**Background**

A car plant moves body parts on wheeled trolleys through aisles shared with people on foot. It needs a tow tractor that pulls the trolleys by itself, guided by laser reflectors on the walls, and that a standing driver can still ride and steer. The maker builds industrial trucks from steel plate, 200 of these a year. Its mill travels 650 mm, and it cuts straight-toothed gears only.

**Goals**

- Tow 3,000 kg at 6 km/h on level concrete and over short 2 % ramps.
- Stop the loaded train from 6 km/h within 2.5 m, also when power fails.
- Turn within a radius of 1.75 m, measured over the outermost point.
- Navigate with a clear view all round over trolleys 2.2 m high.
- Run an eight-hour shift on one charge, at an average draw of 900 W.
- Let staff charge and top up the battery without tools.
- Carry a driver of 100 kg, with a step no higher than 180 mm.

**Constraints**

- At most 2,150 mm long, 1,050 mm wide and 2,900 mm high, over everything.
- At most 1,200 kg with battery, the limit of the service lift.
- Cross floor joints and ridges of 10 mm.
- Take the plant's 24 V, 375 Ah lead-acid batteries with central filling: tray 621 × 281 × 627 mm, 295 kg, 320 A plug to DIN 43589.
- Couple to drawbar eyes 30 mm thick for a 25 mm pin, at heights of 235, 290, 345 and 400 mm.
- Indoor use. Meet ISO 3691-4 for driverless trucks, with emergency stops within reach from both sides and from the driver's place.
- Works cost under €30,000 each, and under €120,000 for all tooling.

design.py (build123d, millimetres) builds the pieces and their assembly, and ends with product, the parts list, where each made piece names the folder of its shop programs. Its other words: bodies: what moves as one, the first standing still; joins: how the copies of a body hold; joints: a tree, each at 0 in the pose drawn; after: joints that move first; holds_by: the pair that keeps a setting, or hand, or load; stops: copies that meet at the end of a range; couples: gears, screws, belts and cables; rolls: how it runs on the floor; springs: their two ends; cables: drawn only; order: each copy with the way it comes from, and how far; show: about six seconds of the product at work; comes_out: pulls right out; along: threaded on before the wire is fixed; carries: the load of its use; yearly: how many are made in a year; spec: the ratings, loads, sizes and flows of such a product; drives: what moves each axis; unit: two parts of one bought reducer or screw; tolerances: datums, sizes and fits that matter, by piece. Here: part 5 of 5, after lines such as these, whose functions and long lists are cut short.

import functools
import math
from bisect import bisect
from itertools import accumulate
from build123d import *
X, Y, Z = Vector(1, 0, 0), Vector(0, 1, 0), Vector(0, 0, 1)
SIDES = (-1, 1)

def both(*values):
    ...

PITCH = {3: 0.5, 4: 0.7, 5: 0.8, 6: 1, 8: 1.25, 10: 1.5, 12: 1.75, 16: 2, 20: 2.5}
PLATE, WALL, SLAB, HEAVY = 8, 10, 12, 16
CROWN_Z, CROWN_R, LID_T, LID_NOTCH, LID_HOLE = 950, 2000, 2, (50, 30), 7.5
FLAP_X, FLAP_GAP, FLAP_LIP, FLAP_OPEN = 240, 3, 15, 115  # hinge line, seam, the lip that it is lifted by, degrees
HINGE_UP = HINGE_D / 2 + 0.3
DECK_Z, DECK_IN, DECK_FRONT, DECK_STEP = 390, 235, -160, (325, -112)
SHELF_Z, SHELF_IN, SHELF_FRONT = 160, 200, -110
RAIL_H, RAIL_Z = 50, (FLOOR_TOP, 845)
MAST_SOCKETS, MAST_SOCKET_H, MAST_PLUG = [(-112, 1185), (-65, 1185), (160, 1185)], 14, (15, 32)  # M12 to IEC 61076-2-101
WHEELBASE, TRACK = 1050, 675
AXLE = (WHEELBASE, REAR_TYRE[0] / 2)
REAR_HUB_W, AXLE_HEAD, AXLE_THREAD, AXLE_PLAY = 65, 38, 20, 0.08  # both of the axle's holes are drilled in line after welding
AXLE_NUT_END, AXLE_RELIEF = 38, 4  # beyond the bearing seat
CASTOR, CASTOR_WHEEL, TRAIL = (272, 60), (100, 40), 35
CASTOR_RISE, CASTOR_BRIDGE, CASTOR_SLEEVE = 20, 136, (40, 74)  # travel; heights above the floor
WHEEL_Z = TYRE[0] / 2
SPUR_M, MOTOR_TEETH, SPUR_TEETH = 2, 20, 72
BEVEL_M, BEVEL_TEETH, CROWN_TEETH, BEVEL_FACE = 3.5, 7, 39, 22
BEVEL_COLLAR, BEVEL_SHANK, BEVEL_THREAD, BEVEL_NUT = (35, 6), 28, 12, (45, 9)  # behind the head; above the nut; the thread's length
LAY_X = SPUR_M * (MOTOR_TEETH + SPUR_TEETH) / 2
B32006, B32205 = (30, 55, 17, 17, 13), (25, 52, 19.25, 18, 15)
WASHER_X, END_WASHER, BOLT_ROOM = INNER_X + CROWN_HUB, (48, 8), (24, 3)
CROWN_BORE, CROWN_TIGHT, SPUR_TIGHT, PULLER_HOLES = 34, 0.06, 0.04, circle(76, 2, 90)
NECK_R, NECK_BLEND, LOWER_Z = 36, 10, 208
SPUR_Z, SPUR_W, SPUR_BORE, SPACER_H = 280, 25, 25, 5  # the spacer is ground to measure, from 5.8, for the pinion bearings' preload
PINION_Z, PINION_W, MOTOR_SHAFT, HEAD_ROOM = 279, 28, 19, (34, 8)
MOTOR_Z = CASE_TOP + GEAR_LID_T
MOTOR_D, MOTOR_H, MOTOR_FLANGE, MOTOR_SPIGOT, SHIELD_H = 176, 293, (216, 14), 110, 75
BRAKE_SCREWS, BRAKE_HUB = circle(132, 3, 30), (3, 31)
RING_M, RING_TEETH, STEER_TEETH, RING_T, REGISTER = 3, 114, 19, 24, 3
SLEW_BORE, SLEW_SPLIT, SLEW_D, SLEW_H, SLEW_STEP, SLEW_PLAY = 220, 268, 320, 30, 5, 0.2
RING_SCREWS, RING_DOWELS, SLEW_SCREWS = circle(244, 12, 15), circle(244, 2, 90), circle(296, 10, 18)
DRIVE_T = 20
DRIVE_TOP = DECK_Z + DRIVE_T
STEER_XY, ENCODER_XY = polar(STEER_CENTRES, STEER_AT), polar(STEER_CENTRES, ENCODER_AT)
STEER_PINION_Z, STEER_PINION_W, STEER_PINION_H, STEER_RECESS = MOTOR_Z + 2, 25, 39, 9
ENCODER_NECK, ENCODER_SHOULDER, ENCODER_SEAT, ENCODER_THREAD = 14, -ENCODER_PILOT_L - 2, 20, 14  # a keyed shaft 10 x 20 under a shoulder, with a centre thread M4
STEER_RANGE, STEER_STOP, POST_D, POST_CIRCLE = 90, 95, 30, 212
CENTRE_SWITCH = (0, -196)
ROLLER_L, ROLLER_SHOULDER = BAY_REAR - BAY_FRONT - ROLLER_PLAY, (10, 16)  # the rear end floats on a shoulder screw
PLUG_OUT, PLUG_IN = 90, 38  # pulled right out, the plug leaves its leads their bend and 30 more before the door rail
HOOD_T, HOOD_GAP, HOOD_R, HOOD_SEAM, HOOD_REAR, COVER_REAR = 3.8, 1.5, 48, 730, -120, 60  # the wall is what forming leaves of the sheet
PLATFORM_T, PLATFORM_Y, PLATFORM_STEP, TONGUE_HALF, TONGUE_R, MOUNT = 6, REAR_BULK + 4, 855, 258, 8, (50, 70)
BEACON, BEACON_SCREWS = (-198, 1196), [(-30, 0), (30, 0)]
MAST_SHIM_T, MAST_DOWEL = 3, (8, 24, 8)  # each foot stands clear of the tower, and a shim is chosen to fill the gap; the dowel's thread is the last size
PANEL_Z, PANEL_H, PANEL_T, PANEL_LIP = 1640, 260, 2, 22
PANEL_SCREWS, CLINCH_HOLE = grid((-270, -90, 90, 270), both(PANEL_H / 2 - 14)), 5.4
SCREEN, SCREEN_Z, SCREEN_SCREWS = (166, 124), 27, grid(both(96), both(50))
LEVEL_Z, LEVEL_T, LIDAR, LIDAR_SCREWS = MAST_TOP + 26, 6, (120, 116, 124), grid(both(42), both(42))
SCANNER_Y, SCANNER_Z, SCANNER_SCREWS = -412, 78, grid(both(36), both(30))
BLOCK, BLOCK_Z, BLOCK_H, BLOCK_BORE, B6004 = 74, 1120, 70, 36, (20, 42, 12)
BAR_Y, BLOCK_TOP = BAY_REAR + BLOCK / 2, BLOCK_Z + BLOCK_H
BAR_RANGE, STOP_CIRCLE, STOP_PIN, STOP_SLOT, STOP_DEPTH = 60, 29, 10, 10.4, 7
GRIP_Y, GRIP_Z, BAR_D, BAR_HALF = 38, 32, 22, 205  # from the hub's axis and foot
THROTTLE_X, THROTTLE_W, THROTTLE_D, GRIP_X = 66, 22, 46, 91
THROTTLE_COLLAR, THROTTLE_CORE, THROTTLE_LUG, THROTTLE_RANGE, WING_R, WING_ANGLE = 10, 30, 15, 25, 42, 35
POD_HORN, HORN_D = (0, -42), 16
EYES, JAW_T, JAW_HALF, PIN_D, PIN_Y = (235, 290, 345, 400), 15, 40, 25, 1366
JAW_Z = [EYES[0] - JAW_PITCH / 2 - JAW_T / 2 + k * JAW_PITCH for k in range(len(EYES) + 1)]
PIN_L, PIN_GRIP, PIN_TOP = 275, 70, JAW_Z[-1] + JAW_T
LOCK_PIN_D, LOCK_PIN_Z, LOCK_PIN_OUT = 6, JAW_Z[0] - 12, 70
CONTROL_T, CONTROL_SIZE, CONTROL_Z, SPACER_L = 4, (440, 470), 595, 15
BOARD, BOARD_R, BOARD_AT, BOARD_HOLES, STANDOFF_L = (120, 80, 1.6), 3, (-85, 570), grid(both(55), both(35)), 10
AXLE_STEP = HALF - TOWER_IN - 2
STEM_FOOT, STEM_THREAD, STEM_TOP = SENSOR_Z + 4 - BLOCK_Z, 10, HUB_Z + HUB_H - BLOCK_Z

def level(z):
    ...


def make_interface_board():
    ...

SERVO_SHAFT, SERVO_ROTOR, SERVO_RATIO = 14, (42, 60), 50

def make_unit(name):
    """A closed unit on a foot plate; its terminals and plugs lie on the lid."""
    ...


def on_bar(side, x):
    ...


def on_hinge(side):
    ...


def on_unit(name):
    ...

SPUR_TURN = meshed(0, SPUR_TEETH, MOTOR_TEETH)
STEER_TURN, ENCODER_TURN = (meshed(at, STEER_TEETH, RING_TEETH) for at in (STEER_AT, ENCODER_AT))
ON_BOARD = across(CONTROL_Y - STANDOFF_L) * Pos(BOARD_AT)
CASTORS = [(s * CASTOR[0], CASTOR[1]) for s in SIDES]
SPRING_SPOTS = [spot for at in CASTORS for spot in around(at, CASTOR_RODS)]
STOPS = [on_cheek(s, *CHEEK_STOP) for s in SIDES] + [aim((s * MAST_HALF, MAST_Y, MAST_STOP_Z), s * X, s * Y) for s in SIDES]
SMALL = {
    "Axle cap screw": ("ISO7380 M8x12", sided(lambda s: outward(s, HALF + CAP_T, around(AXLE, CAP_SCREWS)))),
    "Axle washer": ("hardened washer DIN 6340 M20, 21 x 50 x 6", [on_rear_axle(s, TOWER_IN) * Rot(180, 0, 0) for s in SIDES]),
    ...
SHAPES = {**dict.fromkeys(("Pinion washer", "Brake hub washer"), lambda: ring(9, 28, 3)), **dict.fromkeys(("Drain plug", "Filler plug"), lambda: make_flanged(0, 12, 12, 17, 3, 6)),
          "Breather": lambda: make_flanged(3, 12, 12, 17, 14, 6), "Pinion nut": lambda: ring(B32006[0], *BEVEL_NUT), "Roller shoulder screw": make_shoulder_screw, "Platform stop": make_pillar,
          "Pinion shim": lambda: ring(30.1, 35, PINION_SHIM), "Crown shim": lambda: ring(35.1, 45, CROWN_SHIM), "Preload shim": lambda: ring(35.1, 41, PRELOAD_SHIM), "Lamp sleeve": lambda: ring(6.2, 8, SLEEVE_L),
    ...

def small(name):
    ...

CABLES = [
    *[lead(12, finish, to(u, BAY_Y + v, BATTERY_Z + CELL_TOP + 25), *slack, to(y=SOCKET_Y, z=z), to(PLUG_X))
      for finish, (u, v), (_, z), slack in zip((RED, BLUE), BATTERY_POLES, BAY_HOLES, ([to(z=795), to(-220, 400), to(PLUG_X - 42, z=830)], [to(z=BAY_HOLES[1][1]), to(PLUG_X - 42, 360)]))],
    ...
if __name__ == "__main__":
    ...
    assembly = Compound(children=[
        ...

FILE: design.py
        on_unit("converter") * make_unit("converter"),  # Converter-1
        ON_BOARD * make_interface_board(),  # Interface board-1
        *small("Axle cap screw"),  # Axle cap screw
        *small("Axle washer"),  # Axle washer
        *small("Axle nut"),  # Axle nut
        *small("Castor bolt"),  # Castor bolt
        *small("Strap screw, thread lock"),  # Strap screw, thread lock
        *small("Roller screw"),  # Roller screw
        *small("Roller shoulder screw"),  # Roller shoulder screw
        *small("Case dowel"),  # Case dowel
        *small("Case screw"),  # Case screw
        *small("Ring dowel"),  # Ring dowel
        *small("Ring screw"),  # Ring screw
        *small("Slewing screw"),  # Slewing screw
        *small("Motor screw"),  # Motor screw
        *small("Brake screw"),  # Brake screw
        *small("Side cover screw"),  # Side cover screw
        *small("Cleat screw"),  # Cleat screw
        *small("Wheel bolt"),  # Wheel bolt
        *small("Crown bolt, thread lock"),  # Crown bolt, thread lock
        *small("Pinion screw, thread lock"),  # Pinion screw, thread lock
        *small("Brake hub screw, thread lock"),  # Brake hub screw, thread lock
        *small("Gearmotor screw"),  # Gearmotor screw
        *small("Encoder screw"),  # Encoder screw
        *small("Encoder washer"),  # Encoder washer
        *small("Encoder end screw, thread lock"),  # Encoder end screw, thread lock
        *small("Post bolt"),  # Post bolt
        *small("Drive dowel"),  # Drive dowel
        *small("Drive bolt"),  # Drive bolt
        *small("Power plate screw"),  # Power plate screw
        *small("Inverter screw"),  # Inverter screw
        *small("Power unit screw"),  # Power unit screw
        *small("Control plate screw"),  # Control plate screw
        *small("Control unit screw"),  # Control unit screw
        *small("Board screw"),  # Board screw
        *small("Socket screw"),  # Socket screw
        *small("Hitch bolt"),  # Hitch bolt
        *small("Platform screw"),  # Platform screw
        *small("Presence screw"),  # Presence screw
        *small("Striker"),  # Striker
        *small("Door screw"),  # Door screw
        *small("Battery lock screw"),  # Battery lock screw
        *small("Lid screw"),  # Lid screw
        *small("Hood screw"),  # Hood screw
        *small("Tower cover screw"),  # Tower cover screw
        *small("Backrest screw"),  # Backrest screw
        *small("Beacon screw"),  # Beacon screw
        *small("Mast washer"),  # Mast washer
        *small("Mast bolt"),  # Mast bolt
        *small("Mast dowel"),  # Mast dowel
        *small("Stop box screw"),  # Stop box screw
        *small("Screen screw"),  # Screen screw
        *small("Clinch nut"),  # Clinch nut
        *small("Panel back screw"),  # Panel back screw
        *small("Levelling bolt"),  # Levelling bolt
        *small("Levelling lock nut"),  # Levelling lock nut
        *small("Levelling nut"),  # Levelling nut
        *small("Levelling top nut"),  # Levelling top nut
        *small("Lidar screw"),  # Lidar screw
        *small("Bumper bolt"),  # Bumper bolt
        *small("Bumper nut"),  # Bumper nut
        *small("Bumper top screw"),  # Bumper top screw
        *small("Cradle screw"),  # Cradle screw
        *small("Scanner screw"),  # Scanner screw
        *small("Column screw"),  # Column screw
        *small("Block screw"),  # Block screw
        *small("Console screw"),  # Console screw
        *small("Bracket screw"),  # Bracket screw
        *small("Sensor screw"),  # Sensor screw
        *small("Stop pin"),  # Stop pin
        *small("Stem set screw"),  # Stem set screw
        *small("Bar screw"),  # Bar screw
        *small("Throttle set screw"),  # Throttle set screw
        *small("Pod screw"),  # Pod screw
        *small("Hand guard screw"),  # Hand guard screw
        *small("Spot lamp screw"),  # Spot lamp screw
        *small("Pinion washer"),  # Pinion washer
        *small("Brake hub washer"),  # Brake hub washer
        *small("Drain plug"),  # Drain plug
        *small("Filler plug"),  # Filler plug
        *small("Breather"),  # Breather
        *small("Pinion nut"),  # Pinion nut
        *small("Pinion shim"),  # Pinion shim
        *small("Crown shim"),  # Crown shim
        *small("Preload shim"),  # Preload shim
        *small("Lamp sleeve"),  # Lamp sleeve
        *small("Column bush"),  # Column bush
        *small("Crown grommet"),  # Crown grommet
        *small("Cable bush"),  # Cable bush
        *small("Grommet"),  # Grommet
        *small("Bay grommet"),  # Bay grommet
        *small("Foot grommet"),  # Foot grommet
        *small("Mast socket"),  # Mast socket
        *small("Mast plug"),  # Mast plug
        *small("Socket nut"),  # Socket nut
        *small("Rivet nut"),  # Rivet nut
        *small("Push button"),  # Push button
        *small("Button nut"),  # Button nut
        *small("Horn button"),  # Horn button
        *small("Horn button nut"),  # Horn button nut
        *small("Switch nut"),  # Switch nut
        *small("Stem nut"),  # Stem nut
        *small("Plate spacer"),  # Plate spacer
        *small("Board standoff"),  # Board standoff
        *small("Platform mount"),  # Platform mount
        *small("Platform stop"),  # Platform stop
    ])


# ---------------------------------------------------------------- product
ORANGE, BLACK, NAVY, ZINC, DARK = "#e8492b paint", "#17171c paint", "#1a1b36 plastic", "zinc steel", "blackened steel"
S235, ALU, GEAR_STEEL = "mild steel S235", "aluminium 6061-T6", "case-hardening steel 16MnCr5"


def made(material, finish, *names):
    return {name: {"folder": name.lower().replace(" ", "_"), "material": material, "finish": finish} for name in names}


def thread(male, d, pitch, z0, z1, spots=((0, 0),)):
    return [{"male": male, "d": d, "pitch": pitch, "from": [u, v, z0], "to": [u, v, z1]} for u, v in spots]


def bought(name, finish, grams, threads=(), material="steel", **more):
    return {"bought": name, "finish": finish, "material": material, "grams": grams, **({"threads": threads} if threads else {}), **more}


def bearing(pieces, name, grams):
    return {piece: bought(name, "steel", grams / 2) for piece in pieces}


MOTOR = "AC induction traction motor 24 V 3 kW 2500 rpm with two-channel safety encoder and thermistor"
SPRING_BRAKE = "spring-applied brake 150 mm with the spring set for 18 N m, coil 24 V 40 W"  # 2.8 kN at the tyre, which grips with 3 or more; it holds the train on 7 %
BEVEL_SET = "spiral bevel gear set 7:39, module 3.5, case-hardened, a lapped pair from the gear cutter"
SLEWING = "four-point slewing bearing 220 x 320 x 35, sealed"
GEARMOTOR = "servo gearmotor 24 V 400 W 3000 rpm with encoder and planetary gearbox 50:1"
ENCODER = "absolute multiturn safety encoder 58 mm, two channels, CANopen Safety, keyed shaft 10 x 20"
SWIVEL = "spring-loaded swivel castor 100 x 40, polyurethane, 300 kg; travel 20 mm, 360 N preload, 30 N/mm"
FLAP_HINGE = "weld-on hinge 280 x 44 with a stop at 115 degrees"
BUTTERFLY = "butterfly throttle for a 22 mm bar, forward and reverse, with centring spring, two Hall channels, 24 V"
CELLS_NAME = "lead-acid traction battery 24 V 375 Ah, 3 PzS, tray DIN 43535, insulated links, central filling"
STOP_STATION = "emergency stop button in its box, two NC contacts 24 V"

TRANSMITTER = "two-channel angle sensor with centring spring, hollow shaft 14"
LIDAR_NAME, SCANNER_NAME = "navigation laser scanner 360 degrees, 24 V 25 W", "safety laser scanner 275 degrees, 24 V 4 W"
BEACON_NAME, HMI, SPOT = "sounder beacon 24 V 6 W", "touch panel 8 in, 24 V 10 W", "twin blue spot lamp 24 V 8 W"
PIECES = {
    **made(S235, ORANGE, "Floor", "Front bulkhead", "Rear bulkhead", "Skirt", "Ledge left", "Ledge right", "Cheek", "Deck", "Castor shelf", "Side web", "Door rail", "Lid lug", "Tower side", "Rear plate", "Tower top",
           "Cover strip", "Guard band", "Guard plate", "Axle cap", "Battery door"),
    **made(S235, BLACK, "Mast foot", "Mast knee", "Mast leg", "Mast shoulder", "Mast crown", "Cross panel", "Panel back", "Scanner guard", "Guard saddle", "Bumper base", "Bumper band", "Bumper back", "Bumper rib",
           "Cradle", "Column", "Lamp arm", "Platform", "Tower cover", "Backrest plate", "Grab handle", "Hitch plate", "Hitch jaw"),
    **made(S235, "#45464c paint", "Bumper top", "Battery lid", "Battery flap"),
    **made(S235, ZINC, "Battery stop", "Sensor bracket", "Lead plate"),
    **made(S235, DARK, "Mast shim"),
    **made("structural steel S355", DARK, "Drive plate", "Gear lid"),
    **made("ductile iron", "#4a4f55 paint", "Gear housing"),
    **made("ductile iron", DARK, "Drive hub", "Rear hub"),
    **made("steel C45", DARK, "Side cover", "Gear spacer", "Encoder pinion"),
    **made("steel C45", ZINC, "Axle spacer", "Stem spacer", "Stop post", "Handlebar stem"),
    **made("alloy steel 42CrMo4", DARK, "Wheel shaft", "Crown washer", "Ring gear"),
    **made("alloy steel 42CrMo4", ZINC, "Rear axle", "Hitch pin"),
    **made(GEAR_STEEL, "steel", "Motor pinion", "Spur gear", "Steering pinion"),
    **made(ALU, "aluminium", "Power plate", "Control plate", "Levelling plate", "Tread plate", "Bearing block", "Handlebar hub", "Cross bar"),
    **made("aluminium 5052-H32", "#6f7080 paint", "Hand guard"),
    **made("ABS", NAVY, "Hood", "Top cover"),
    **made("ABS", "#191a28 plastic", "Console left", "Console right"),
    **made("ABS", "#55566a plastic", "Handlebar pod"),
    **made("foam", "#16161d foam", "Backrest pad", "Knee pad", "Column seal"),
    **made("rubber NR", "black rubber", "Mat"),
    **made("rubber EPDM", "#45464c rubber", "Bumper facing"),
    **made("FR4", "green", "Interface board"),
    **{name: {"bought": what} for name, (what, _) in SMALL.items() if name not in SHAPES},
    **bearing(("Rear bearing inner", "Rear bearing outer"), "ball bearing 6206-2RS, 30 x 62 x 16", 200),
    **bearing(("Outer wheel bearing cone", "Outer wheel bearing cup"), "taper roller bearing 32008, 40 x 68 x 19", 270),
    **bearing(("Inner wheel bearing cone", "Inner wheel bearing cup"), "taper roller bearing 32007, 35 x 62 x 18", 220),
    **bearing(("Lower pinion bearing cone", "Lower pinion bearing cup"), "taper roller bearing 32006, 30 x 55 x 17", 170),
    **bearing(("Upper pinion bearing cone", "Upper pinion bearing cup"), "taper roller bearing 32205 B, 25 x 52 x 19.25", 190),
    "Stem bearing inner": {"bought": "BEARING 6004"}, "Stem bearing outer": {"bought": "BEARING 6004"},
    "Cover O-ring": {"bought": "ORING 142x3", "material": "rubber NBR"},
    "Wheel shaft seal": bought("shaft seal DIN 3760 A 50 x 72 x 8", "black rubber", 30, material="rubber NBR"),
    "Motor shaft seal": bought("shaft seal DIN 3760 A 25 x 40 x 7", "black rubber", 10, material="rubber NBR"),
    "Crown key": bought("key DIN 6885 AB 10 x 8 x 32", "steel", 19), "Spur key": bought("key DIN 6885 A 8 x 7 x 22", "steel", 9),
    "Motor key": bought("key DIN 6885 A 6 x 6 x 20", "steel", 5), "Shaft key": bought("key DIN 6885 A 6 x 6 x 22", "steel", 6), "Encoder key": bought("key DIN 6885 A 3 x 3 x 14", "steel", 1),
    "Drive tyre": bought("press-on tyre 254 x 102 x 165.1, polyurethane 92 Shore A on a steel band", "#b9794d plastic", 5800, material="polyurethane"),
    "Rear tyre": bought("press-on tyre 250 x 80 x 170, polyurethane 92 Shore A on a steel band", "#2a2323 plastic", 4400, material="polyurethane"),
    "Castor plate": bought(SWIVEL, ZINC, 1500), "Castor fork": bought(SWIVEL, ZINC, 900), "Castor carrier": bought(SWIVEL, ZINC, 360),
    "Castor spring": bought(SWIVEL, ZINC, 60, material="spring steel"), "Castor wheel": bought(SWIVEL, "#7a4a30 plastic", 1100, material="polyurethane"),
    "Antistatic strap": bought("antistatic strap 25 x 3 x 160, conductive rubber with a steel eyelet for M8", "black rubber", 20, material="rubber NR"),
    "Bevel pinion": bought(BEVEL_SET, "steel", 740, thread(True, B32006[0], 1.5, LOWER_Z + B32006[2] - WHEEL_Z - 1, LOWER_Z + B32006[2] + BEVEL_THREAD - WHEEL_Z)),
    "Crown wheel": bought(BEVEL_SET, "steel", 2200, thread(False, 8, 1.25, WASHER_X + 8, WASHER_X - 8, PULLER_HOLES)),
    "Traction motor": bought(MOTOR, BLACK, 21000),
    "Traction motor end shield": bought(MOTOR, "aluminium", 2500, thread(False, 6, 1, MOTOR_H, MOTOR_H - 14, BRAKE_SCREWS), "aluminium"),
    "Traction rotor": bought(MOTOR, "steel", 9500, thread(False, 8, 1.25, PINION_Z + 0.5 - MOTOR_Z, PINION_Z + 18.5 - MOTOR_Z)
                             + thread(False, 8, 1.25, MOTOR_H + BRAKE_HUB[1] - 0.5, MOTOR_H + BRAKE_HUB[1] - 18.5)),
    "Brake": bought(SPRING_BRAKE, ZINC, 4700), "Brake disc": bought(SPRING_BRAKE, DARK, 450),
    "Slewing bearing inner": bought(SLEWING, "steel", 4000),
    "Slewing bearing outer": bought(SLEWING, "steel", 5500, thread(False, 10, 1.5, SLEW_H + SLEW_STEP, SLEW_STEP, SLEW_SCREWS)),
    "Steering gearbox": bought(GEARMOTOR, "aluminium", 3300), "Steering motor": bought(GEARMOTOR, BLACK, 2400), "Steering rotor": bought(GEARMOTOR, "steel", 800),
    "Steering output": bought(GEARMOTOR, "steel", 600, thread(False, 8, 1.25, STEER_PINION_Z + STEER_RECESS + 0.5 - DRIVE_TOP, STEER_PINION_Z + STEER_RECESS + 18.5 - DRIVE_TOP)),
    "Steering encoder": bought(ENCODER, "#2b5fa8 paint", 320, material="aluminium"),
    "Steering encoder shaft": bought(ENCODER, "steel", 60, thread(False, 4, 0.7, ENCODER_SHOULDER - ENCODER_SEAT, ENCODER_SHOULDER - ENCODER_SEAT + ENCODER_THREAD)),
    "Centre switch": bought("inductive proximity switch M12x1, 24 V", "nickel", 45, thread(True, 12, 1, 14, -60), "brass"),
    "Battery roller": bought("conveyor roller 40 x 274, axle tapped M8", ZINC, 800, [t for s in SIDES for t in thread(False, 8, 1.25, s * ROLLER_L / 2, s * (ROLLER_L / 2 - 20))]),
    "Battery tray": bought(CELLS_NAME, "#5b6068 paint", 42000), "Battery": bought(CELLS_NAME, "#c9c7bd plastic", 253000, material="lead"),
    "Battery socket": bought("battery socket DIN 43589, 320 A", "black plastic", 480, material="PA6"), "Battery plug": bought("battery plug DIN 43589, 320 A", "#c0281e plastic", 520, material="PA6"),
    "Hinge leaf": bought(FLAP_HINGE, BLACK, 140), "Hinge wing": bought(FLAP_HINGE, BLACK, 150),
    "Presence switch": bought("plunger switch 24 V, two contacts, 1 mm to switch, 7 mm overtravel", "#c0281e plastic", 110, material="PA6"),
    "Beacon": bought(BEACON_NAME, "#2a1414 plastic", 350, thread(False, 6, 1, 0, 12, BEACON_SCREWS), "PC"), "Beacon lens": bought(BEACON_NAME, "#a82230 plastic", 180, material="PC"),
    "Antenna": bought("WLAN rod antenna 2.4 and 5 GHz, 22 x 620, radiating over its top 200, stud M22x1 with N connector", "black plastic", 260, thread(True, 22, 1, 0, -20), "ABS"),
    "Touch panel": bought(HMI, "black plastic", 850, thread(False, 4, 0.7, -PANEL_T, -PANEL_T - 10, SCREEN_SCREWS), "aluminium"), "Screen": bought(HMI, "#bfe6ea plastic", 100, material="glass"),
    "Mode key switch": bought("key switch 22 mm, 24 V", "chrome", 70, thread(True, 22, 1, 0, -30)),
    "Stop button base": bought(STOP_STATION, "black plastic", 70, material="PC"), "Stop button box": bought(STOP_STATION, "#f2a72e plastic", 100, material="PC"),
    "Emergency stop button": bought(STOP_STATION, "#d23a26 plastic", 30, material="PC"),
    "Navigation lidar": bought(LIDAR_NAME, "#23243a paint", 2000, thread(False, 6, 1, 0, 13, LIDAR_SCREWS), "aluminium"),
    "Navigation lidar window": bought(LIDAR_NAME, "#c98f94 plastic", 400, material="PC"),
    "Safety scanner": bought(SCANNER_NAME, "#26262a paint", 570, thread(False, 5, 0.8, 0, 11, SCANNER_SCREWS), "aluminium"),
    "Safety scanner window": bought(SCANNER_NAME, "black plastic", 100, material="PC"),
    "Contact edge": bought("safety contact edge 97 x 30, 24 V, self-adhesive", "black rubber", 1300, material="rubber EPDM"),
    "Handlebar sensor": bought(TRANSMITTER, "black plastic", 110, material="PA6"), "Handlebar sensor rotor": bought(TRANSMITTER, "white plastic", 20, material="PA6"),
    "Throttle": bought(BUTTERFLY, "black plastic", 45,
                       [{"male": False, "d": 4, "pitch": 0.7, "from": [-THROTTLE_D / 2, 0, THROTTLE_COLLAR / 2], "to": [-BAR_D / 2, 0, THROTTLE_COLLAR / 2]}], "PA6"),
    "Butterfly": bought(BUTTERFLY, "black plastic", 15, material="PA6"),
    "Grip": bought("handlebar grip 22 x 112", "#3a3a44 rubber", 70, material="rubber"),
    "Handlebar stop button": bought("short-body emergency stop button 22 mm (as EAO series 84), 18 behind the panel with its two NC contacts 24 V and side lead", "#d23a26 plastic", 50, thread(True, 22, 1, 0, -18), "PC"),
    "Spot lamp": bought(SPOT, "#1b2140 paint", 600, material="aluminium"), "Spot lens": bought(SPOT, "#d6f0ff plastic", 25, material="PC"),
    "Hitch knob": bought("ball knob DIN 319, 40 mm, stud M10", "black plastic", 55, thread(True, 10, 1.5, 0, -14), "bakelite"),
    "Lock pin": bought("ball lock pin 6 x 25", "steel", 25, material="stainless steel"),
    "Motor cleat": bought("split cable cleat for three leads", "black plastic", 18, material="PA6"), "Inverter cleat": bought("split cable cleat for five leads", "black plastic", 120, material="PA6"),
    "Traction inverter": bought("AC traction controller 24 V 275 A, CANopen, with precharge, safe torque off and brake output", "#2d3b55 plastic", 1700, material="aluminium"),
    "Steering drive": bought("servo drive 24 V 50 A peak, CANopen", "#30343a paint", 600, material="aluminium"),
    "Main contactor": bought("contactor 24 V 250 A with mirror contact", "black plastic", 650, material="PA6"),
    "Brake relay": bought("safety relay with force-guided contacts, coil 24 V, two make contacts 6 A DC with varistor, one break contact", "#f2c21e plastic", 140, material="PA6"),
    "Main fuse": bought("fuse 250 A in its holder", "#b5372c plastic", 150, material="PA6"),
    "Fuse block": bought("fuse block 24 V, 40 A and 20 A, with minus bar", "black plastic", 160, material="PA6"),
    "Junction box": bought("sensor and actuator junction box, 24 V", "#c8c9c4 plastic", 380, material="PC"),
    "Horn": bought("disc horn 24 V 36 W", BLACK, 260),
    "Vehicle computer": bought("fanless industrial computer 24 V 40 W, CAN and Ethernet", "#3c4046 paint", 1700, material="aluminium"),
    "Network unit": bought("Ethernet hub with WLAN client and outside antenna, 24 V 8 W", "#3f6f8f paint", 480, material="aluminium"),
    "Safety controller": bought("two-channel safety controller 24 V 6 W with speed and position monitor", "#f2c21e plastic", 520, material="PC"),
    "Converter": bought("isolated DC/DC converter 24 V to 24 V, 300 W", "aluminium", 1100, material="aluminium"),
    **{name: bought(SMALL[name][0], *rest) for name, rest in {
        "Axle washer": (DARK, 76), "Encoder washer": (ZINC, 1), "Mast dowel": ("steel", 8, thread(False, 5, 0.8, 0, -MAST_DOWEL[2])),
        "Pinion washer": (ZINC, 13), "Brake hub washer": (ZINC, 13), **dict.fromkeys(("Drain plug", "Filler plug"), (ZINC, 13, thread(True, 12, 1.5, 0, -12))),
        "Breather": ("brass", 25, thread(True, 12, 1.5, 0, -12), "brass"), "Pinion nut": ("steel", 60, thread(False, B32006[0], 1.5, 0, BEVEL_NUT[1])),
        "Roller shoulder screw": (DARK, 25, thread(True, 8, 1.25, 0, -13)), "Platform stop": (ZINC, 130, thread(True, 8, 1.25, 0, -SLAB)),
        "Horn button": ("black plastic", 12, thread(True, HORN_D, 1, 0, -20), "PA6"), "Horn button nut": ("nickel", 4, thread(False, HORN_D, 1, 0, 4), "brass"),
        **dict.fromkeys(("Pinion shim", "Crown shim", "Preload shim"), ("steel", 2)), "Lamp sleeve": (ZINC, 1), "Column bush": ("black plastic", 4, (), "PA6"), "Crown grommet": ("black rubber", 1, (), "rubber EPDM"),
        "Cable bush": ("black plastic", 5, (), "PA6"), "Bay grommet": ("black rubber", 14, (), "rubber EPDM"),
        "Grommet": ("black rubber", 1, (), "rubber EPDM"), "Foot grommet": ("black rubber", 5, (), "rubber EPDM"), "Socket nut": ("nickel", 7, thread(False, 20, 1.5, 0, 5), "brass"),
        "Mast socket": ("nickel", 30, thread(True, 20, 1.5, 0, -10) + thread(False, 12, 1, MAST_SOCKET_H, MAST_SOCKET_H - 9), "brass"), "Mast plug": ("black plastic", 15, thread(True, 12, 1, 0, -8), "PA6"),
        "Rivet nut": (ZINC, 4, thread(False, 6, 1, HOOD_GAP, -13)), "Push button": ("chrome", 35, thread(True, 22, 1, 0, -30)), "Button nut": ("nickel", 8, thread(False, 22, 1, 0, 5), "brass"),
        "Switch nut": ("nickel", 4, thread(False, 12, 1, 0, 4), "brass"), "Stem nut": (ZINC, 12, thread(False, 20, 1, 0, 8)), "Plate spacer": (ZINC, 14),
        "Board standoff": ("nickel", 2, thread(True, 3, 0.5, 0, -CONTROL_T) + thread(False, 3, 0.5, STANDOFF_L, STANDOFF_L - 7), "brass"),
        "Platform mount": ("black rubber", 190, thread(True, 8, 1.25, 0, -SLAB) + thread(False, 8, 1.25, MOUNT[1], MOUNT[1] - 15), "rubber NR")}.items()},
}
PIECES["Drive plate"]["threads"] = thread(False, 12, 1, DRIVE_T, 0, [CENTRE_SWITCH])
PIECES["Rear axle"]["threads"] = thread(True, AXLE_THREAD, PITCH[AXLE_THREAD], -AXLE_STEP - AXLE_NUT_END, -AXLE_STEP - AXLE_RELIEF)
PIECES["Handlebar stem"]["threads"] = thread(True, B6004[0], 1, -STEM_THREAD, -1)


def named(*names):
    """Copies by name: "Cheek" is Cheek-1, ("Cheek", 1, 2) those two, and a small part's name is all its copies."""
    found = []
    for name in names:
        name, *numbers = (name,) if isinstance(name, str) else name
        found += [f"{name}-{k}" for k in numbers or range(1, len(SMALL[name][1]) + 1 if name in SMALL else 2)]
    return found


def joined(how, first, *others):
    return [[*named(first), other, how] for other in named(*others)]


def put(way, travel, *names):
    return [{"put": named(*names), "from": [round(v, 5) for v in way], "travel": travel}]


def fit(*names, travel=None):
    """Small parts go on along their own axes, those of one way in one step."""
    steps = []
    for name in names:
        piece, ways = name if isinstance(name, str) else name[0], {}
        for copy in named(name):
            place = SMALL[piece][1][int(copy.rpartition("-")[2]) - 1]
            ways.setdefault(tuple(round(v, 5) for v in Plane(place).z_dir), []).append(copy)
        length = SMALL[piece][0].rpartition("x")[2]
        steps += [{"put": group, "from": list(way), "travel": travel or (float(length) + 15 if piece not in SHAPES and length.isdigit() else 45)} for way, group in ways.items()]
    return steps


def via(moves, *names):
    """The moves go from the place outward."""
    return [{"put": named(*names), "path": [list(move) for move in moves]}]


def aside(name, way, travel, *steps):
    return [{"group": name, "steps": [step for some in steps for step in some]}, {"put": ["@" + name], "from": list(way), "travel": travel}]


def first(*names):
    return [{"put": named(*names)}]


def each_side(steps):
    return [step for k, s in enumerate(SIDES, 1) for step in steps(k, s)]


def stop_boxes(*numbers):
    return [step for k in numbers for step in put(Plane(STOPS[k - 1]).z_dir, 30, ("Stop button base", k), ("Stop button box", k), ("Emergency stop button", k)) + fit(("Stop box screw", 2 * k - 1, 2 * k))]


# All welds are MAG fillets, but for the butt seams of skirt, ledge and cheeks, which are ground flush, and the mast's mitres.
JOINS = [
    *joined("weld", "Floor", "Front bulkhead", "Rear bulkhead", "Rear plate", ("Tower side", 1, 2), ("Door rail", 1, 3)),
    *joined("weld", "Front bulkhead", ("Door rail", 1, 2, 3, 4), ("Lid lug", 1, 3), ("Deck", 1, 2), ("Castor shelf", 1, 2), ("Side web", 1, 2)),
    *joined("weld", "Rear bulkhead", ("Door rail", 1, 2, 3, 4), ("Lid lug", 2, 4), ("Tower side", 1, 2)),
    *joined("weld", "Skirt", "Ledge left", "Ledge right", ("Cheek", 1, 2), ("Castor shelf", 1, 2)),
    *joined("weld", "Ledge left", "Ledge right", ("Cheek", 1)), *joined("weld", "Ledge right", ("Cheek", 2)), *joined("weld", "Tower top", "Rear plate"),
    *each_side(lambda k, s: joined("weld", ("Tower side", k), "Rear plate", "Tower top", ("Cover strip", k), ("Guard band", k)) + joined("weld", ("Guard band", k), ("Guard plate", k))
               + joined("weld", ("Deck", k), ("Cheek", k), ("Side web", k)) + joined("weld", ("Castor shelf", k), ("Side web", k)) + joined("press", ("Deck", k), ("Drive dowel", k))
               + joined("press", ("Tower side", k), ("Mast dowel", 2 * k - 1, 2 * k)) + joined("press", ("Mast foot", k), ("Mast dowel", 2 * k - 1, 2 * k))
               + joined("weld", ("Mast knee", k), ("Mast foot", k), ("Mast leg", k)) + joined("weld", ("Mast leg", k), ("Mast shoulder", k), "Cross panel")
               + joined("weld", ("Mast shoulder", k), "Mast crown") + joined("weld", ("Bumper rib", k), "Bumper base", "Bumper back")
               + joined("press", ("Rear hub", k), ("Rear tyre", k), ("Rear bearing outer", 2 * k - 1, 2 * k)) + joined("press", "Cross bar", ("Grip", k))),
    *joined("weld", "Bumper base", "Bumper band", "Bumper back"),
    *each_side(lambda k, s: joined("weld", "Battery lid", ("Hinge leaf", k)) + joined("weld", ("Battery flap", k), ("Hinge wing", k))),
    *joined("weld", "Hitch plate", ("Hitch jaw", 1, 2, 3, 4, 5)),
    *joined("weld", "Backrest plate", "Grab handle"), *joined("weld", "Mast crown", "Scanner guard", "Guard saddle"), *joined("weld", "Scanner guard", "Guard saddle"), *joined("weld", "Column", ("Lamp arm", 1, 2)),
    *joined("press", "Drive hub", "Drive tyre"),
    *joined("press", "Gear housing", "Outer wheel bearing cup", "Inner wheel bearing cup", "Lower pinion bearing cup", "Wheel shaft seal", "Case dowel"),
    *joined("press", "Gear lid", "Upper pinion bearing cup", "Ring dowel"),
    *joined("press", "Wheel shaft", "Outer wheel bearing cone", "Inner wheel bearing cone", "Crown wheel"),
    *joined("press", "Bevel pinion", "Lower pinion bearing cone", "Upper pinion bearing cone", "Spur gear"),
    *joined("press", "Traction motor", "Motor shaft seal"),
    *joined("press", "Bearing block", ("Stem bearing outer", 1, 2)),
    *joined("press", "Cross panel", "Clinch nut"),
    *joined("press", "Side cover", "Cover O-ring"),  # it is stretched into its groove
    *joined("press", "Handlebar hub", "Stop pin"),
    *joined("press", "Battery socket", "Battery plug"),  # its contacts' springs hold it, and a hand pulls it
    *joined("press", "Column", "Column bush"),  # the bushes snap in; their barbs are left out
    *joined("press", "Front bulkhead", ("Cable bush", 1), "Bay grommet"), *joined("press", "Rear bulkhead", ("Cable bush", 2)), *joined("press", "Skirt", ("Cable bush", 3)), *joined("press", "Deck", ("Cable bush", 4)),
    *joined("press", "Sensor bracket", ("Grommet", 1)), *joined("press", "Mast crown", "Crown grommet"), *each_side(lambda k, s: joined("press", ("Mast leg", k), ("Grommet", 1 + k)) + joined("press", ("Mast foot", k), ("Foot grommet", k))),
    *joined("crimp", "Hood", ("Rivet nut", 1, 2, 3, 4)), *joined("crimp", "Top cover", ("Rivet nut", 5, 6, 7, 8)),
    *joined("glue", "Touch panel", "Screen"), *joined("glue", "Bumper band", "Contact edge"), *joined("glue", "Bumper top", "Bumper facing"),
    *joined("glue", "Platform", "Mat"), *joined("glue", "Rear bulkhead", "Knee pad"), *joined("glue", "Backrest plate", "Backrest pad"), *joined("glue", "Column", "Column seal"),
    *joined("rests", "Battery tray", ("Battery roller", 1, 2, 3, 4, 5, 6)),
]

# Screws without a lock nut go in with medium thread lock; those that bear on or pass through plastic have a locking patch instead.
ORDER = [
    # The chassis is welded in a fixture, its decks are tapped and reamed, the rear axles' holes are drilled in line from one jig, and it is powder coated with its threads masked.
    *first("Floor"), *put(-Y, 50, "Front bulkhead"), *put(Z, 50, "Rear bulkhead"), *put(Z, 900, ("Tower side", 1, 2)), *put(Y, 50, "Rear plate"), *put(Z, 50, "Tower top"),
    *put(-Y, 50, ("Cover strip", 1, 2)), *put(Z, 50, ("Lid lug", 1, 2, 3, 4)),
    *each_side(lambda k, s: put(s * X, 150, ("Guard band", k)) + put(s * X, 50, ("Guard plate", k)) + put(s * X, 50, ("Door rail", 2 * k - 1, 2 * k))),
    *put(-Y, 50, ("Castor shelf", 1, 2)), *put(-Y, 320, "Skirt"), *put(Z, 50, "Ledge left"), *put(Z, 50, "Ledge right"), *put(Z, 50, ("Cheek", 1, 2)), *put(Z, 300, ("Side web", 1, 2)), *put(Z, 600, ("Deck", 1, 2)),
    *put(Z, 900, ("Battery roller", 1, 2, 5, 6)), *each_side(lambda k, s: via([400 * Z, 80 * s * X, 500 * Z], ("Battery roller", 2 + k))), *fit("Roller screw", "Roller shoulder screw"),
    *fit(("Cable bush", 1, 4)), *via([80 * Y, 1000 * Z], ("Cable bush", 2, 3), "Bay grommet"),
    *each_side(lambda k, s: aside(f"rear wheel {k}", -Z, 260, first(("Rear hub", k)), put(s * X, 100, ("Rear tyre", k)), put(-s * X, 40, ("Rear bearing inner", 2 * k - 1), ("Rear bearing outer", 2 * k - 1)),
                                  put(s * X, 80, ("Axle spacer", 2 * k)), put(s * X, 40, ("Rear bearing inner", 2 * k), ("Rear bearing outer", 2 * k)), put(-s * X, 50, ("Axle spacer", 2 * k - 1)))
               + put(s * X, 180, ("Rear axle", k)) + put(s * X, 20, ("Axle cap", k))
               + put(-Z, 165, ("Castor plate", k), ("Castor fork", k), ("Castor carrier", k), ("Castor spring", 2 * k - 1, 2 * k), ("Castor wheel", k))),
    *each_side(lambda k, s: [step for name in ("Axle washer", "Axle nut") for step in via([-60 * s * X, -150 * Y, 900 * Z], (name, k))]), *fit("Axle cap screw", "Castor bolt"),
    *put(-Z, 30, "Antistatic strap"), *fit("Strap screw, thread lock"),
    *aside("bumper", -Y, 120, first("Bumper base"), put(Z, 150, "Bumper band"), put(Z, 150, ("Bumper rib", 1, 2)), put(Y, 160, "Bumper back"), put(-Z, 120, "Contact edge"),
           aside("safety scanner", Z, 150, first("Cradle"), put(Z, 30, "Safety scanner", "Safety scanner window"), fit("Scanner screw")), fit("Cradle screw")),
    *fit("Bumper bolt", "Bumper nut"), *put(Z, 50, "Bumper top"), *put(Z, 50, "Bumper facing"), *fit("Bumper top screw"),
    # The drive module is built on the bench, with flange sealant under gear lid and motor, filled with gear oil, and lowered in whole.
    *aside("drive module", Z, 950, first("Gear housing"), put(-X, 60, "Outer wheel bearing cup"), put(X, 100, "Inner wheel bearing cup"), put(Z, 120, "Lower pinion bearing cup"),
           aside("pinion shaft", Z, 160, first("Bevel pinion"), put(Z, 130, "Pinion shim"), put(Z, 130, "Lower pinion bearing cone"), put(Z, 120, "Pinion nut"),
                 put(Plane(SPUR_TURN).x_dir, 20, "Spur key"), put(Z, 60, "Spur gear"), put(Z, 30, "Gear spacer"), put(Z, 30, "Upper pinion bearing cone")),
           # The outer cone is laid in its cup and the seal pressed to its shoulder; the shaft is pressed in through both, the cone backed by a sleeve from the cover's side.
           put(-X, 60, "Outer wheel bearing cone"), put(-X, 30, "Wheel shaft seal"), put(-X, 140, "Wheel shaft"),
           put(X, 90, "Preload shim"), put(X, 90, "Inner wheel bearing cone"), put(X, 90, "Crown shim"), each_side(lambda k, s: put(s * Y, 12, ("Crown key", k))), put(X, 80, "Crown wheel"),
           put(X, 40, "Crown washer"), fit("Crown bolt, thread lock"),
           aside("side cover", X, 60, first("Side cover"), put(-X, 20, "Cover O-ring"), fit("Drain plug")), fit("Side cover screw", "Filler plug", "Case dowel"),
           aside("gear lid", Z, 50, first("Gear lid"), put(-Z, 30, "Upper pinion bearing cup"), fit("Breather")), fit("Case screw", "Ring dowel"),
           aside("drive wheel", -X, 130, first("Drive hub"), put(-X, 120, "Drive tyre")), fit("Wheel bolt"),
           put(Z, 50, "Ring gear"), put(Z, 50, "Slewing bearing inner", "Slewing bearing outer"), fit("Ring screw"),
           aside("drive plate", Z, 110, first("Drive plate"), put(-Z, 30, ("Stop post", 1, 2)), fit("Post bolt"), put(Z, 80, "Centre switch"), fit("Switch nut")), fit("Slewing screw"),
           aside("motor", Z, 160, first("Traction motor", "Traction motor end shield", "Traction rotor"), put(-Z, 70, "Motor shaft seal"), put(X, 15, "Motor key", ("Shaft key", 1)), put(-Z, 40, "Motor pinion"),
                 fit(("Pinion washer", 1), ("Pinion screw, thread lock", 1)), put(Z, 50, "Brake", "Brake disc"), fit("Brake hub washer", "Brake hub screw, thread lock"),
                 put(Z, 30, "Lead plate"), fit("Brake screw"),
                 put(Z, 30, "Motor cleat"), fit("Cleat screw")), fit("Motor screw"),
           aside("steering gear", Z, 90, first("Steering gearbox", "Steering motor", "Steering rotor", "Steering output"), put(Plane(STEER_TURN).x_dir, 15, ("Shaft key", 2)), put(-Z, 50, "Steering pinion"),
                 fit(("Pinion washer", 2), ("Pinion screw, thread lock", 2))), fit("Gearmotor screw"),
           aside("encoder", Z, 80, first("Steering encoder", "Steering encoder shaft"), put(Plane(ENCODER_TURN).x_dir, 10, "Encoder key")), fit("Encoder screw"),
           put(-Z, 70, "Encoder pinion"), fit("Encoder washer", "Encoder end screw, thread lock", travel=60)),
    *fit("Drive dowel", "Drive bolt"),
    *aside("power plate", Z, 520, first("Power plate"), put(-Y, 30, "Traction inverter", "Steering drive", "Main contactor", "Brake relay", "Main fuse", "Fuse block", "Junction box", "Horn", "Inverter cleat"),
           fit("Inverter screw", "Power unit screw")), *fit("Power plate screw"),
    *via([50 * Y, 150 * Z], "Battery socket"), *via([70 * Y, 150 * Z], "Socket screw"),
    # Tower, platform and hitch
    *put(Z, 30, "Beacon", "Beacon lens"), *put(Z, 40, "Antenna"), *fit(("Mast socket", 1, 2, 3), ("Push button", 4, 5)),
    *via([-35 * Z, -300 * Y, 300 * Z], "Beacon screw"), *via([-35 * Z, -20 * X, -300 * Y, 300 * Z], ("Button nut", 5, 6, 7)),
    *via([-330 * Y, 700 * Z], "Plate spacer"), *aside("control plate", -Y, 250, first("Control plate"), put(-Y, 30, "Vehicle computer", "Network unit", "Safety controller", "Converter"),
                                 fit("Control unit screw", "Board standoff"), put(-Y, 20, "Interface board"), fit("Board screw")), *via([-330 * Y, 700 * Z], "Control plate screw"),
    *fit("Platform mount", "Platform stop"), *put(Z, 80, ("Presence switch", 1, 2, 3)), *fit("Presence screw"), *put(Z, 850, "Platform"), *put(Z, 200, "Tread plate"),
    *fit("Platform screw"), *put(Z, 30, "Mat"), *fit("Striker"),
    *via([-15 * Y, 20 * Z, -100 * Y], "Tower cover"), *fit("Tower cover screw"), *put(Y, 50, "Knee pad"),
    *aside("backrest", Z, 50, first("Backrest plate"), put(Y, 30, "Grab handle")), *fit("Backrest screw"), *put(-Y, 50, "Backrest pad"),
    *aside("hitch", Y, 50, first("Hitch plate"), *[put(Y, 30, ("Hitch jaw", k)) for k in range(1, len(JAW_Z) + 1)]), *fit("Hitch bolt"),
    *aside("hitch pin", Z, 300, first("Hitch pin"), put(Z, 30, "Hitch knob")), *put(X, LOCK_PIN_OUT, "Lock pin"),
    # Handlebar, battery and covers
    *aside("column", Z, 200, first("Bearing block"), put(-Z, 30, ("Stem bearing inner", 1), ("Stem bearing outer", 1)), put(Z, 70, "Stem spacer"), put(Z, 30, ("Stem bearing inner", 2), ("Stem bearing outer", 2)),
           put(Z, 120, "Handlebar stem"), fit("Stem nut"), aside("column weldment", -Y, 30, first("Column"), put(-Y, 30, ("Lamp arm", 1, 2)), fit("Column bush")), fit("Block screw"),
           aside("handlebar sensor", -Z, 120, first("Sensor bracket"), fit(("Grommet", 1)), put(Z, 30, "Handlebar sensor", "Handlebar sensor rotor"), fit("Sensor screw")), fit("Bracket screw")),
    *fit("Column screw"), *put(-Y, 30, "Column seal"),
    *put(-X, 800, "Battery tray", "Battery"), *via([-(PLUG_IN + 2) * X, 70 * Y, 200 * Z], "Battery plug"),
    *each_side(lambda k, s: via([(RAIL_H + 5) * Z, 150 * s * X], ("Battery stop", k))), *fit("Battery lock screw"),
    *stop_boxes(1, 2), *aside("hood", Z, 720, first("Hood"), fit(("Rivet nut", 1, 2, 3, 4))), *aside("top cover", Z, 250, first("Top cover"), fit(("Rivet nut", 5, 6, 7, 8))), *fit("Hood screw"),
    *each_side(lambda k, s: put(s * X, 50, ("Battery door", k))), *fit("Door screw"),
    *put(-X, 200, "Console left"), *put(X, 200, "Console right"), *fit("Console screw", travel=90), *fit("Lamp sleeve"), *put(-Y, 30, "Spot lamp", ("Spot lens", 1, 2)), *fit("Spot lamp screw"),
    {"group": "battery lid", "steps": first("Battery lid") + each_side(lambda k, s: put(Z, 30, ("Hinge leaf", k), ("Hinge wing", k)) + put(-Z, 30, ("Battery flap", k)))},
    {"put": ["@battery lid"], "path": [[0, 0, LID_T + 0.5], [0, -450, 0]]}, *fit("Lid screw"),
    *aside("handlebar", Z, 60, first("Handlebar hub"), fit("Stop pin"), put(X, 260, "Cross bar"), fit("Bar screw"),
           each_side(lambda k, s: put(s * X, 160, ("Throttle", k), ("Butterfly", k)) + put(s * X, 130, ("Grip", k))), fit("Throttle set screw"), put(Z, 60, "Hand guard"), fit("Hand guard screw")), *fit("Stem set screw"),
    *aside("pod", Z, 80, first("Handlebar pod"), put(Z, 30, "Handlebar stop button"), fit(("Button nut", 8), "Horn button", "Horn button nut")), *fit("Pod screw"),
    # The mast is welded in a jig, wired, shimmed, bolted on and dowelled.
    *aside("mast", Y, 200, first("Mast crown"), each_side(lambda k, s: put(s * X, 80, ("Mast shoulder", k)) + put(-Z, 80, ("Mast leg", k)) + put(-Z, 80, ("Mast knee", k)) + put(-s * X, 30, ("Mast foot", k))),
           put(-Y, 80, "Cross panel"), put(Z, 30, "Scanner guard"), put(-Z, 80, "Guard saddle"), fit("Crown grommet", "Foot grommet"),
           each_side(lambda k, s: via([-8 * Y, -40 * s * Z, 90 * Y], ("Clinch nut", *range(k, len(PANEL_SCREWS) + 1, 2))) + via([-30 * s * X, 80 * Y], ("Grommet", 1 + k))),
           put(Y, 60, "Touch panel", "Screen"), put(-Y, 45, "Mode key switch"),
           fit("Screen screw", ("Push button", 1, 2, 3), ("Button nut", 1, 2, 3, 4), ("Mast socket", 4), "Socket nut"), put(Y, 30, "Panel back"), fit("Panel back screw"),
           fit("Levelling bolt", "Levelling lock nut", "Levelling nut"),
           aside("lidar", Z, 160, first("Levelling plate"), put(Z, 30, "Navigation lidar", "Navigation lidar window"), fit("Lidar screw")), fit("Levelling top nut")),
    *put(-Y, 110, ("Mast shim", 1, 2)), *fit("Mast washer", "Mast bolt", "Mast dowel", "Mast plug"),
    *stop_boxes(3, 4),
]

BODIES = {
    "chassis": named("Floor"),
    "drive unit": named("Gear housing", "Gear lid", "Side cover", "Cover O-ring", "Wheel shaft seal", "Outer wheel bearing cup", "Inner wheel bearing cup", "Lower pinion bearing cup", "Upper pinion bearing cup",
                        "Traction motor", "Traction motor end shield", "Motor shaft seal", "Brake", "Ring gear", "Slewing bearing inner", "Case dowel", "Case screw", "Ring dowel", "Ring screw", "Motor screw",
                        "Brake screw", "Side cover screw", "Drain plug", "Filler plug", "Breather", "Lead plate", "Motor cleat", "Cleat screw"),
    "drive wheel": named("Wheel shaft", "Drive hub", "Drive tyre", "Outer wheel bearing cone", "Inner wheel bearing cone", "Crown wheel", ("Crown key", 1, 2), "Crown shim", "Preload shim",
                         "Crown washer", "Crown bolt, thread lock", "Wheel bolt"),
    "pinion shaft": named("Bevel pinion", "Lower pinion bearing cone", "Upper pinion bearing cone", "Spur gear", "Spur key", "Gear spacer", "Pinion shim", "Pinion nut"),
    "rotor": named("Traction rotor", "Motor pinion", "Motor key", "Brake disc", "Brake hub washer", "Brake hub screw, thread lock", ("Shaft key", 1), ("Pinion washer", 1), ("Pinion screw, thread lock", 1)),
    "steering shaft": named("Steering output", "Steering pinion", ("Shaft key", 2), ("Pinion washer", 2), ("Pinion screw, thread lock", 2)),
    "steering rotor": named("Steering rotor"),
    "encoder shaft": named("Steering encoder shaft", "Encoder pinion", "Encoder key", "Encoder washer", "Encoder end screw, thread lock"),
    "handlebar": named("Handlebar stem", ("Stem bearing inner", 1, 2), "Stem spacer", "Stem nut", "Handlebar sensor rotor", "Handlebar hub", "Stop pin", "Stem set screw", "Bar screw", "Cross bar", ("Throttle", 1, 2), "Throttle set screw",
                       ("Grip", 1, 2), "Hand guard", "Hand guard screw", "Handlebar pod", "Handlebar stop button", ("Button nut", 8), "Horn button", "Horn button nut", "Pod screw"),
    "hitch pin": named("Hitch pin", "Hitch knob"),
    "lock pin": named("Lock pin"),
    **{f"rear wheel {k}": named(("Rear hub", k), ("Rear tyre", k), ("Rear bearing outer", 2 * k - 1, 2 * k)) for k in (1, 2)},
    **{f"castor fork {k}": named(("Castor fork", k), ("Castor spring", 2 * k - 1, 2 * k)) for k in (1, 2)},
    **{f"castor carrier {k}": named(("Castor carrier", k)) for k in (1, 2)},
    **{f"flap {k}": named(("Battery flap", k), ("Hinge wing", k)) for k in (1, 2)},
    **{f"butterfly {k}": named(("Butterfly", k)) for k in (1, 2)},
    **{f"castor wheel {k}": named(("Castor wheel", k)) for k in (1, 2)},
}


def hinge(name, on, moves, at, axis, **more):
    return {"name": name, "type": "hinge", "on": on, "moves": moves, "at": list(at), "axis": list(axis), **more}


product = {
    "name": "Autonomous tow tractor AGV, 3 t, stand-on",
    "yearly": 200,
    "pieces": PIECES,
    "bodies": BODIES,
    "joins": JOINS,

    "joints": [
        hinge("steering", "chassis", "drive unit", (0, 0, DECK_Z - SLEW_H / 2), Z, range=[-STEER_RANGE, STEER_RANGE]),
        hinge("traction", "drive unit", "drive wheel", (0, 0, WHEEL_Z), X),
        hinge("bevel pinion", "drive unit", "pinion shaft", (LAY_X, 0, SPUR_Z), Z),
        hinge("traction rotor", "drive unit", "rotor", (0, 0, MOTOR_Z), Z),
        hinge("steering pinion", "chassis", "steering shaft", (*STEER_XY, DRIVE_TOP), Z),
        hinge("steering rotor", "chassis", "steering rotor", (*STEER_XY, DRIVE_TOP + 120), Z),
        hinge("encoder pinion", "chassis", "encoder shaft", (*ENCODER_XY, DRIVE_TOP), Z),
        hinge("handlebar", "chassis", "handlebar", (0, BAR_Y, BLOCK_TOP), Z, range=[-BAR_RANGE, BAR_RANGE], holds_by=named("Handlebar sensor", "Handlebar sensor rotor")),
        {"name": "hitch pin", "type": "slide", "on": "chassis", "moves": "hitch pin", "at": [0, PIN_Y, EYES[-1]], "axis": list(Z), "range": [0, PIN_L + 5], "comes_out": True, "holds_by": "hand", "after": {"lock pin": LOCK_PIN_OUT}},
        {"name": "lock pin", "type": "slide", "on": "hitch pin", "moves": "lock pin", "at": [0, PIN_Y, LOCK_PIN_Z], "axis": list(X), "range": [0, LOCK_PIN_OUT], "comes_out": True},
        *each_side(lambda k, s: [hinge(f"rear wheel {k}", "chassis", f"rear wheel {k}", (s * TRACK / 2, *AXLE), X),
                                 hinge(f"castor swivel {k}", "chassis", f"castor fork {k}", (*CASTORS[k - 1], SHELF_Z), Z),
                                 {"name": f"castor travel {k}", "type": "slide", "on": f"castor fork {k}", "moves": f"castor carrier {k}", "at": [s * CASTOR[0], CASTOR[1] + TRAIL, CASTOR_WHEEL[0] / 2],
                                  "axis": list(Z), "range": [0, CASTOR_RISE]},
                                 hinge(f"castor wheel {k}", f"castor carrier {k}", f"castor wheel {k}", (s * CASTOR[0], CASTOR[1] + TRAIL, CASTOR_WHEEL[0] / 2), X),
                                 hinge(f"flap {k}", "chassis", f"flap {k}", (on_hinge(s) * level(HINGE_UP)).position, -s * Y, range=[0, FLAP_OPEN], holds_by="hand"),
                                 hinge(f"butterfly {k}", "handlebar", f"butterfly {k}", on_bar(s, THROTTLE_X + THROTTLE_COLLAR + 5).position, X, range=[-THROTTLE_RANGE, THROTTLE_RANGE],
                                       holds_by=named(("Throttle", k), ("Butterfly", k)))]),
    ],
    "stops": [{"joint": "hitch pin", "at": 0, "between": named("Hitch pin", ("Hitch jaw", 5))}, {"joint": "lock pin", "at": 0, "between": named("Lock pin", "Hitch pin")},
              *[{"joint": "handlebar", "at": s * BAR_RANGE, "between": named("Stop pin", "Bearing block")} for s in SIDES],
              *each_side(lambda k, s: [{"joint": f"castor travel {k}", "at": at, "between": named(("Castor carrier", k), ("Castor fork", k))} for at in (0, CASTOR_RISE)]
                         + [{"joint": f"butterfly {k}", "at": at, "between": named(("Butterfly", k), ("Throttle", k))} for at in both(THROTTLE_RANGE)]
                         + [{"joint": f"flap {k}", "at": 0, "between": named(("Battery flap", k), "Rear bulkhead")},
                            {"joint": f"flap {k}", "at": FLAP_OPEN, "between": named(("Hinge wing", k), ("Hinge leaf", k))}])],
    "springs": [{"copy": f"Castor spring-{k + 1}", "from": [f"castor fork {k // 2 + 1}", [*spot, CASTOR_BRIDGE]], "to": [f"castor carrier {k // 2 + 1}", [*spot, CASTOR_SLEEVE[1]]]}
                for k, spot in enumerate(SPRING_SPOTS)],
    "couples": [
        {"follows": "bevel pinion", "drive": "traction", "ratio": -CROWN_TEETH / BEVEL_TEETH, "between": named("Bevel pinion", "Crown wheel")},
        {"follows": "traction rotor", "drive": "bevel pinion", "ratio": -SPUR_TEETH / MOTOR_TEETH, "between": named("Motor pinion", "Spur gear")},
        {"follows": "steering pinion", "drive": "steering", "ratio": -RING_TEETH / STEER_TEETH, "between": named("Steering pinion", "Ring gear")},
        {"follows": "steering rotor", "drive": "steering pinion", "ratio": SERVO_RATIO, "between": named("Steering rotor", "Steering output"), "unit": True},
        {"follows": "encoder pinion", "drive": "steering", "ratio": -RING_TEETH / STEER_TEETH, "between": named("Encoder pinion", "Ring gear")},
    ],
    "drives": [
        {"joint": "traction", "by": named("Traction motor", "Traction rotor"), "rated": 200, "peak": 400, "speed": 750, "brake": True},  # 11.5 N m x 20.06 x 0.9; 6 km/h
        {"joint": "steering", "by": named("Steering motor", "Steering rotor"), "rated": 250, "peak": 500, "speed": 60},
    ],
    "rolls": {"along": [0, -1, 0], "driven_by": "traction",
              "wheels": [["traction", "Drive tyre-1"], *each_side(lambda k, s: [[f"rear wheel {k}", f"Rear tyre-{k}"], [f"castor wheel {k}", f"Castor wheel-{k}"]])]},
    "tolerances": {"together": [["Tower side", "Mast foot"]]},
    "cables": CABLES,
    "order": ORDER,
    "carries": [{"on": ["Mat-1"], "newtons": 1200}, {"on": ["Hitch jaw-2", "Hitch jaw-3"], "newtons": 3150, "way": [0, 1, 0]}],  # the driver; the pull at the drive's peak
    "show": [
        {"move": {"lock pin": LOCK_PIN_OUT}, "seconds": 0.3}, {"move": {"hitch pin": 200}, "seconds": 0.5}, {"move": {"traction": -180}, "seconds": 0.8}, {"move": {"hitch pin": 0}, "seconds": 0.4},
        {"move": {"lock pin": 0}, "seconds": 0.3}, {"light": True, "seconds": 0.3},
        {"move": {"traction": 540}, "seconds": 2}, {"move": {"steering": 75, "handlebar": 50}, "seconds": 1}, {"move": {"steering": -75, "handlebar": -50}, "seconds": 1.4},
        {"move": {"steering": 0, "handlebar": 0}, "seconds": 0.8},
    ],
    "spec": {"grams": 1060000, "size": [None, None, 2622], "volts": 24, "watts": 900, "run_hours": 8, "use": "vehicle, indoor",
             "loads": [{"on": "Handlebar stop button-1", "newtons": 400, "way": [0, 0, -1]}]},  # a blow with the palm
}
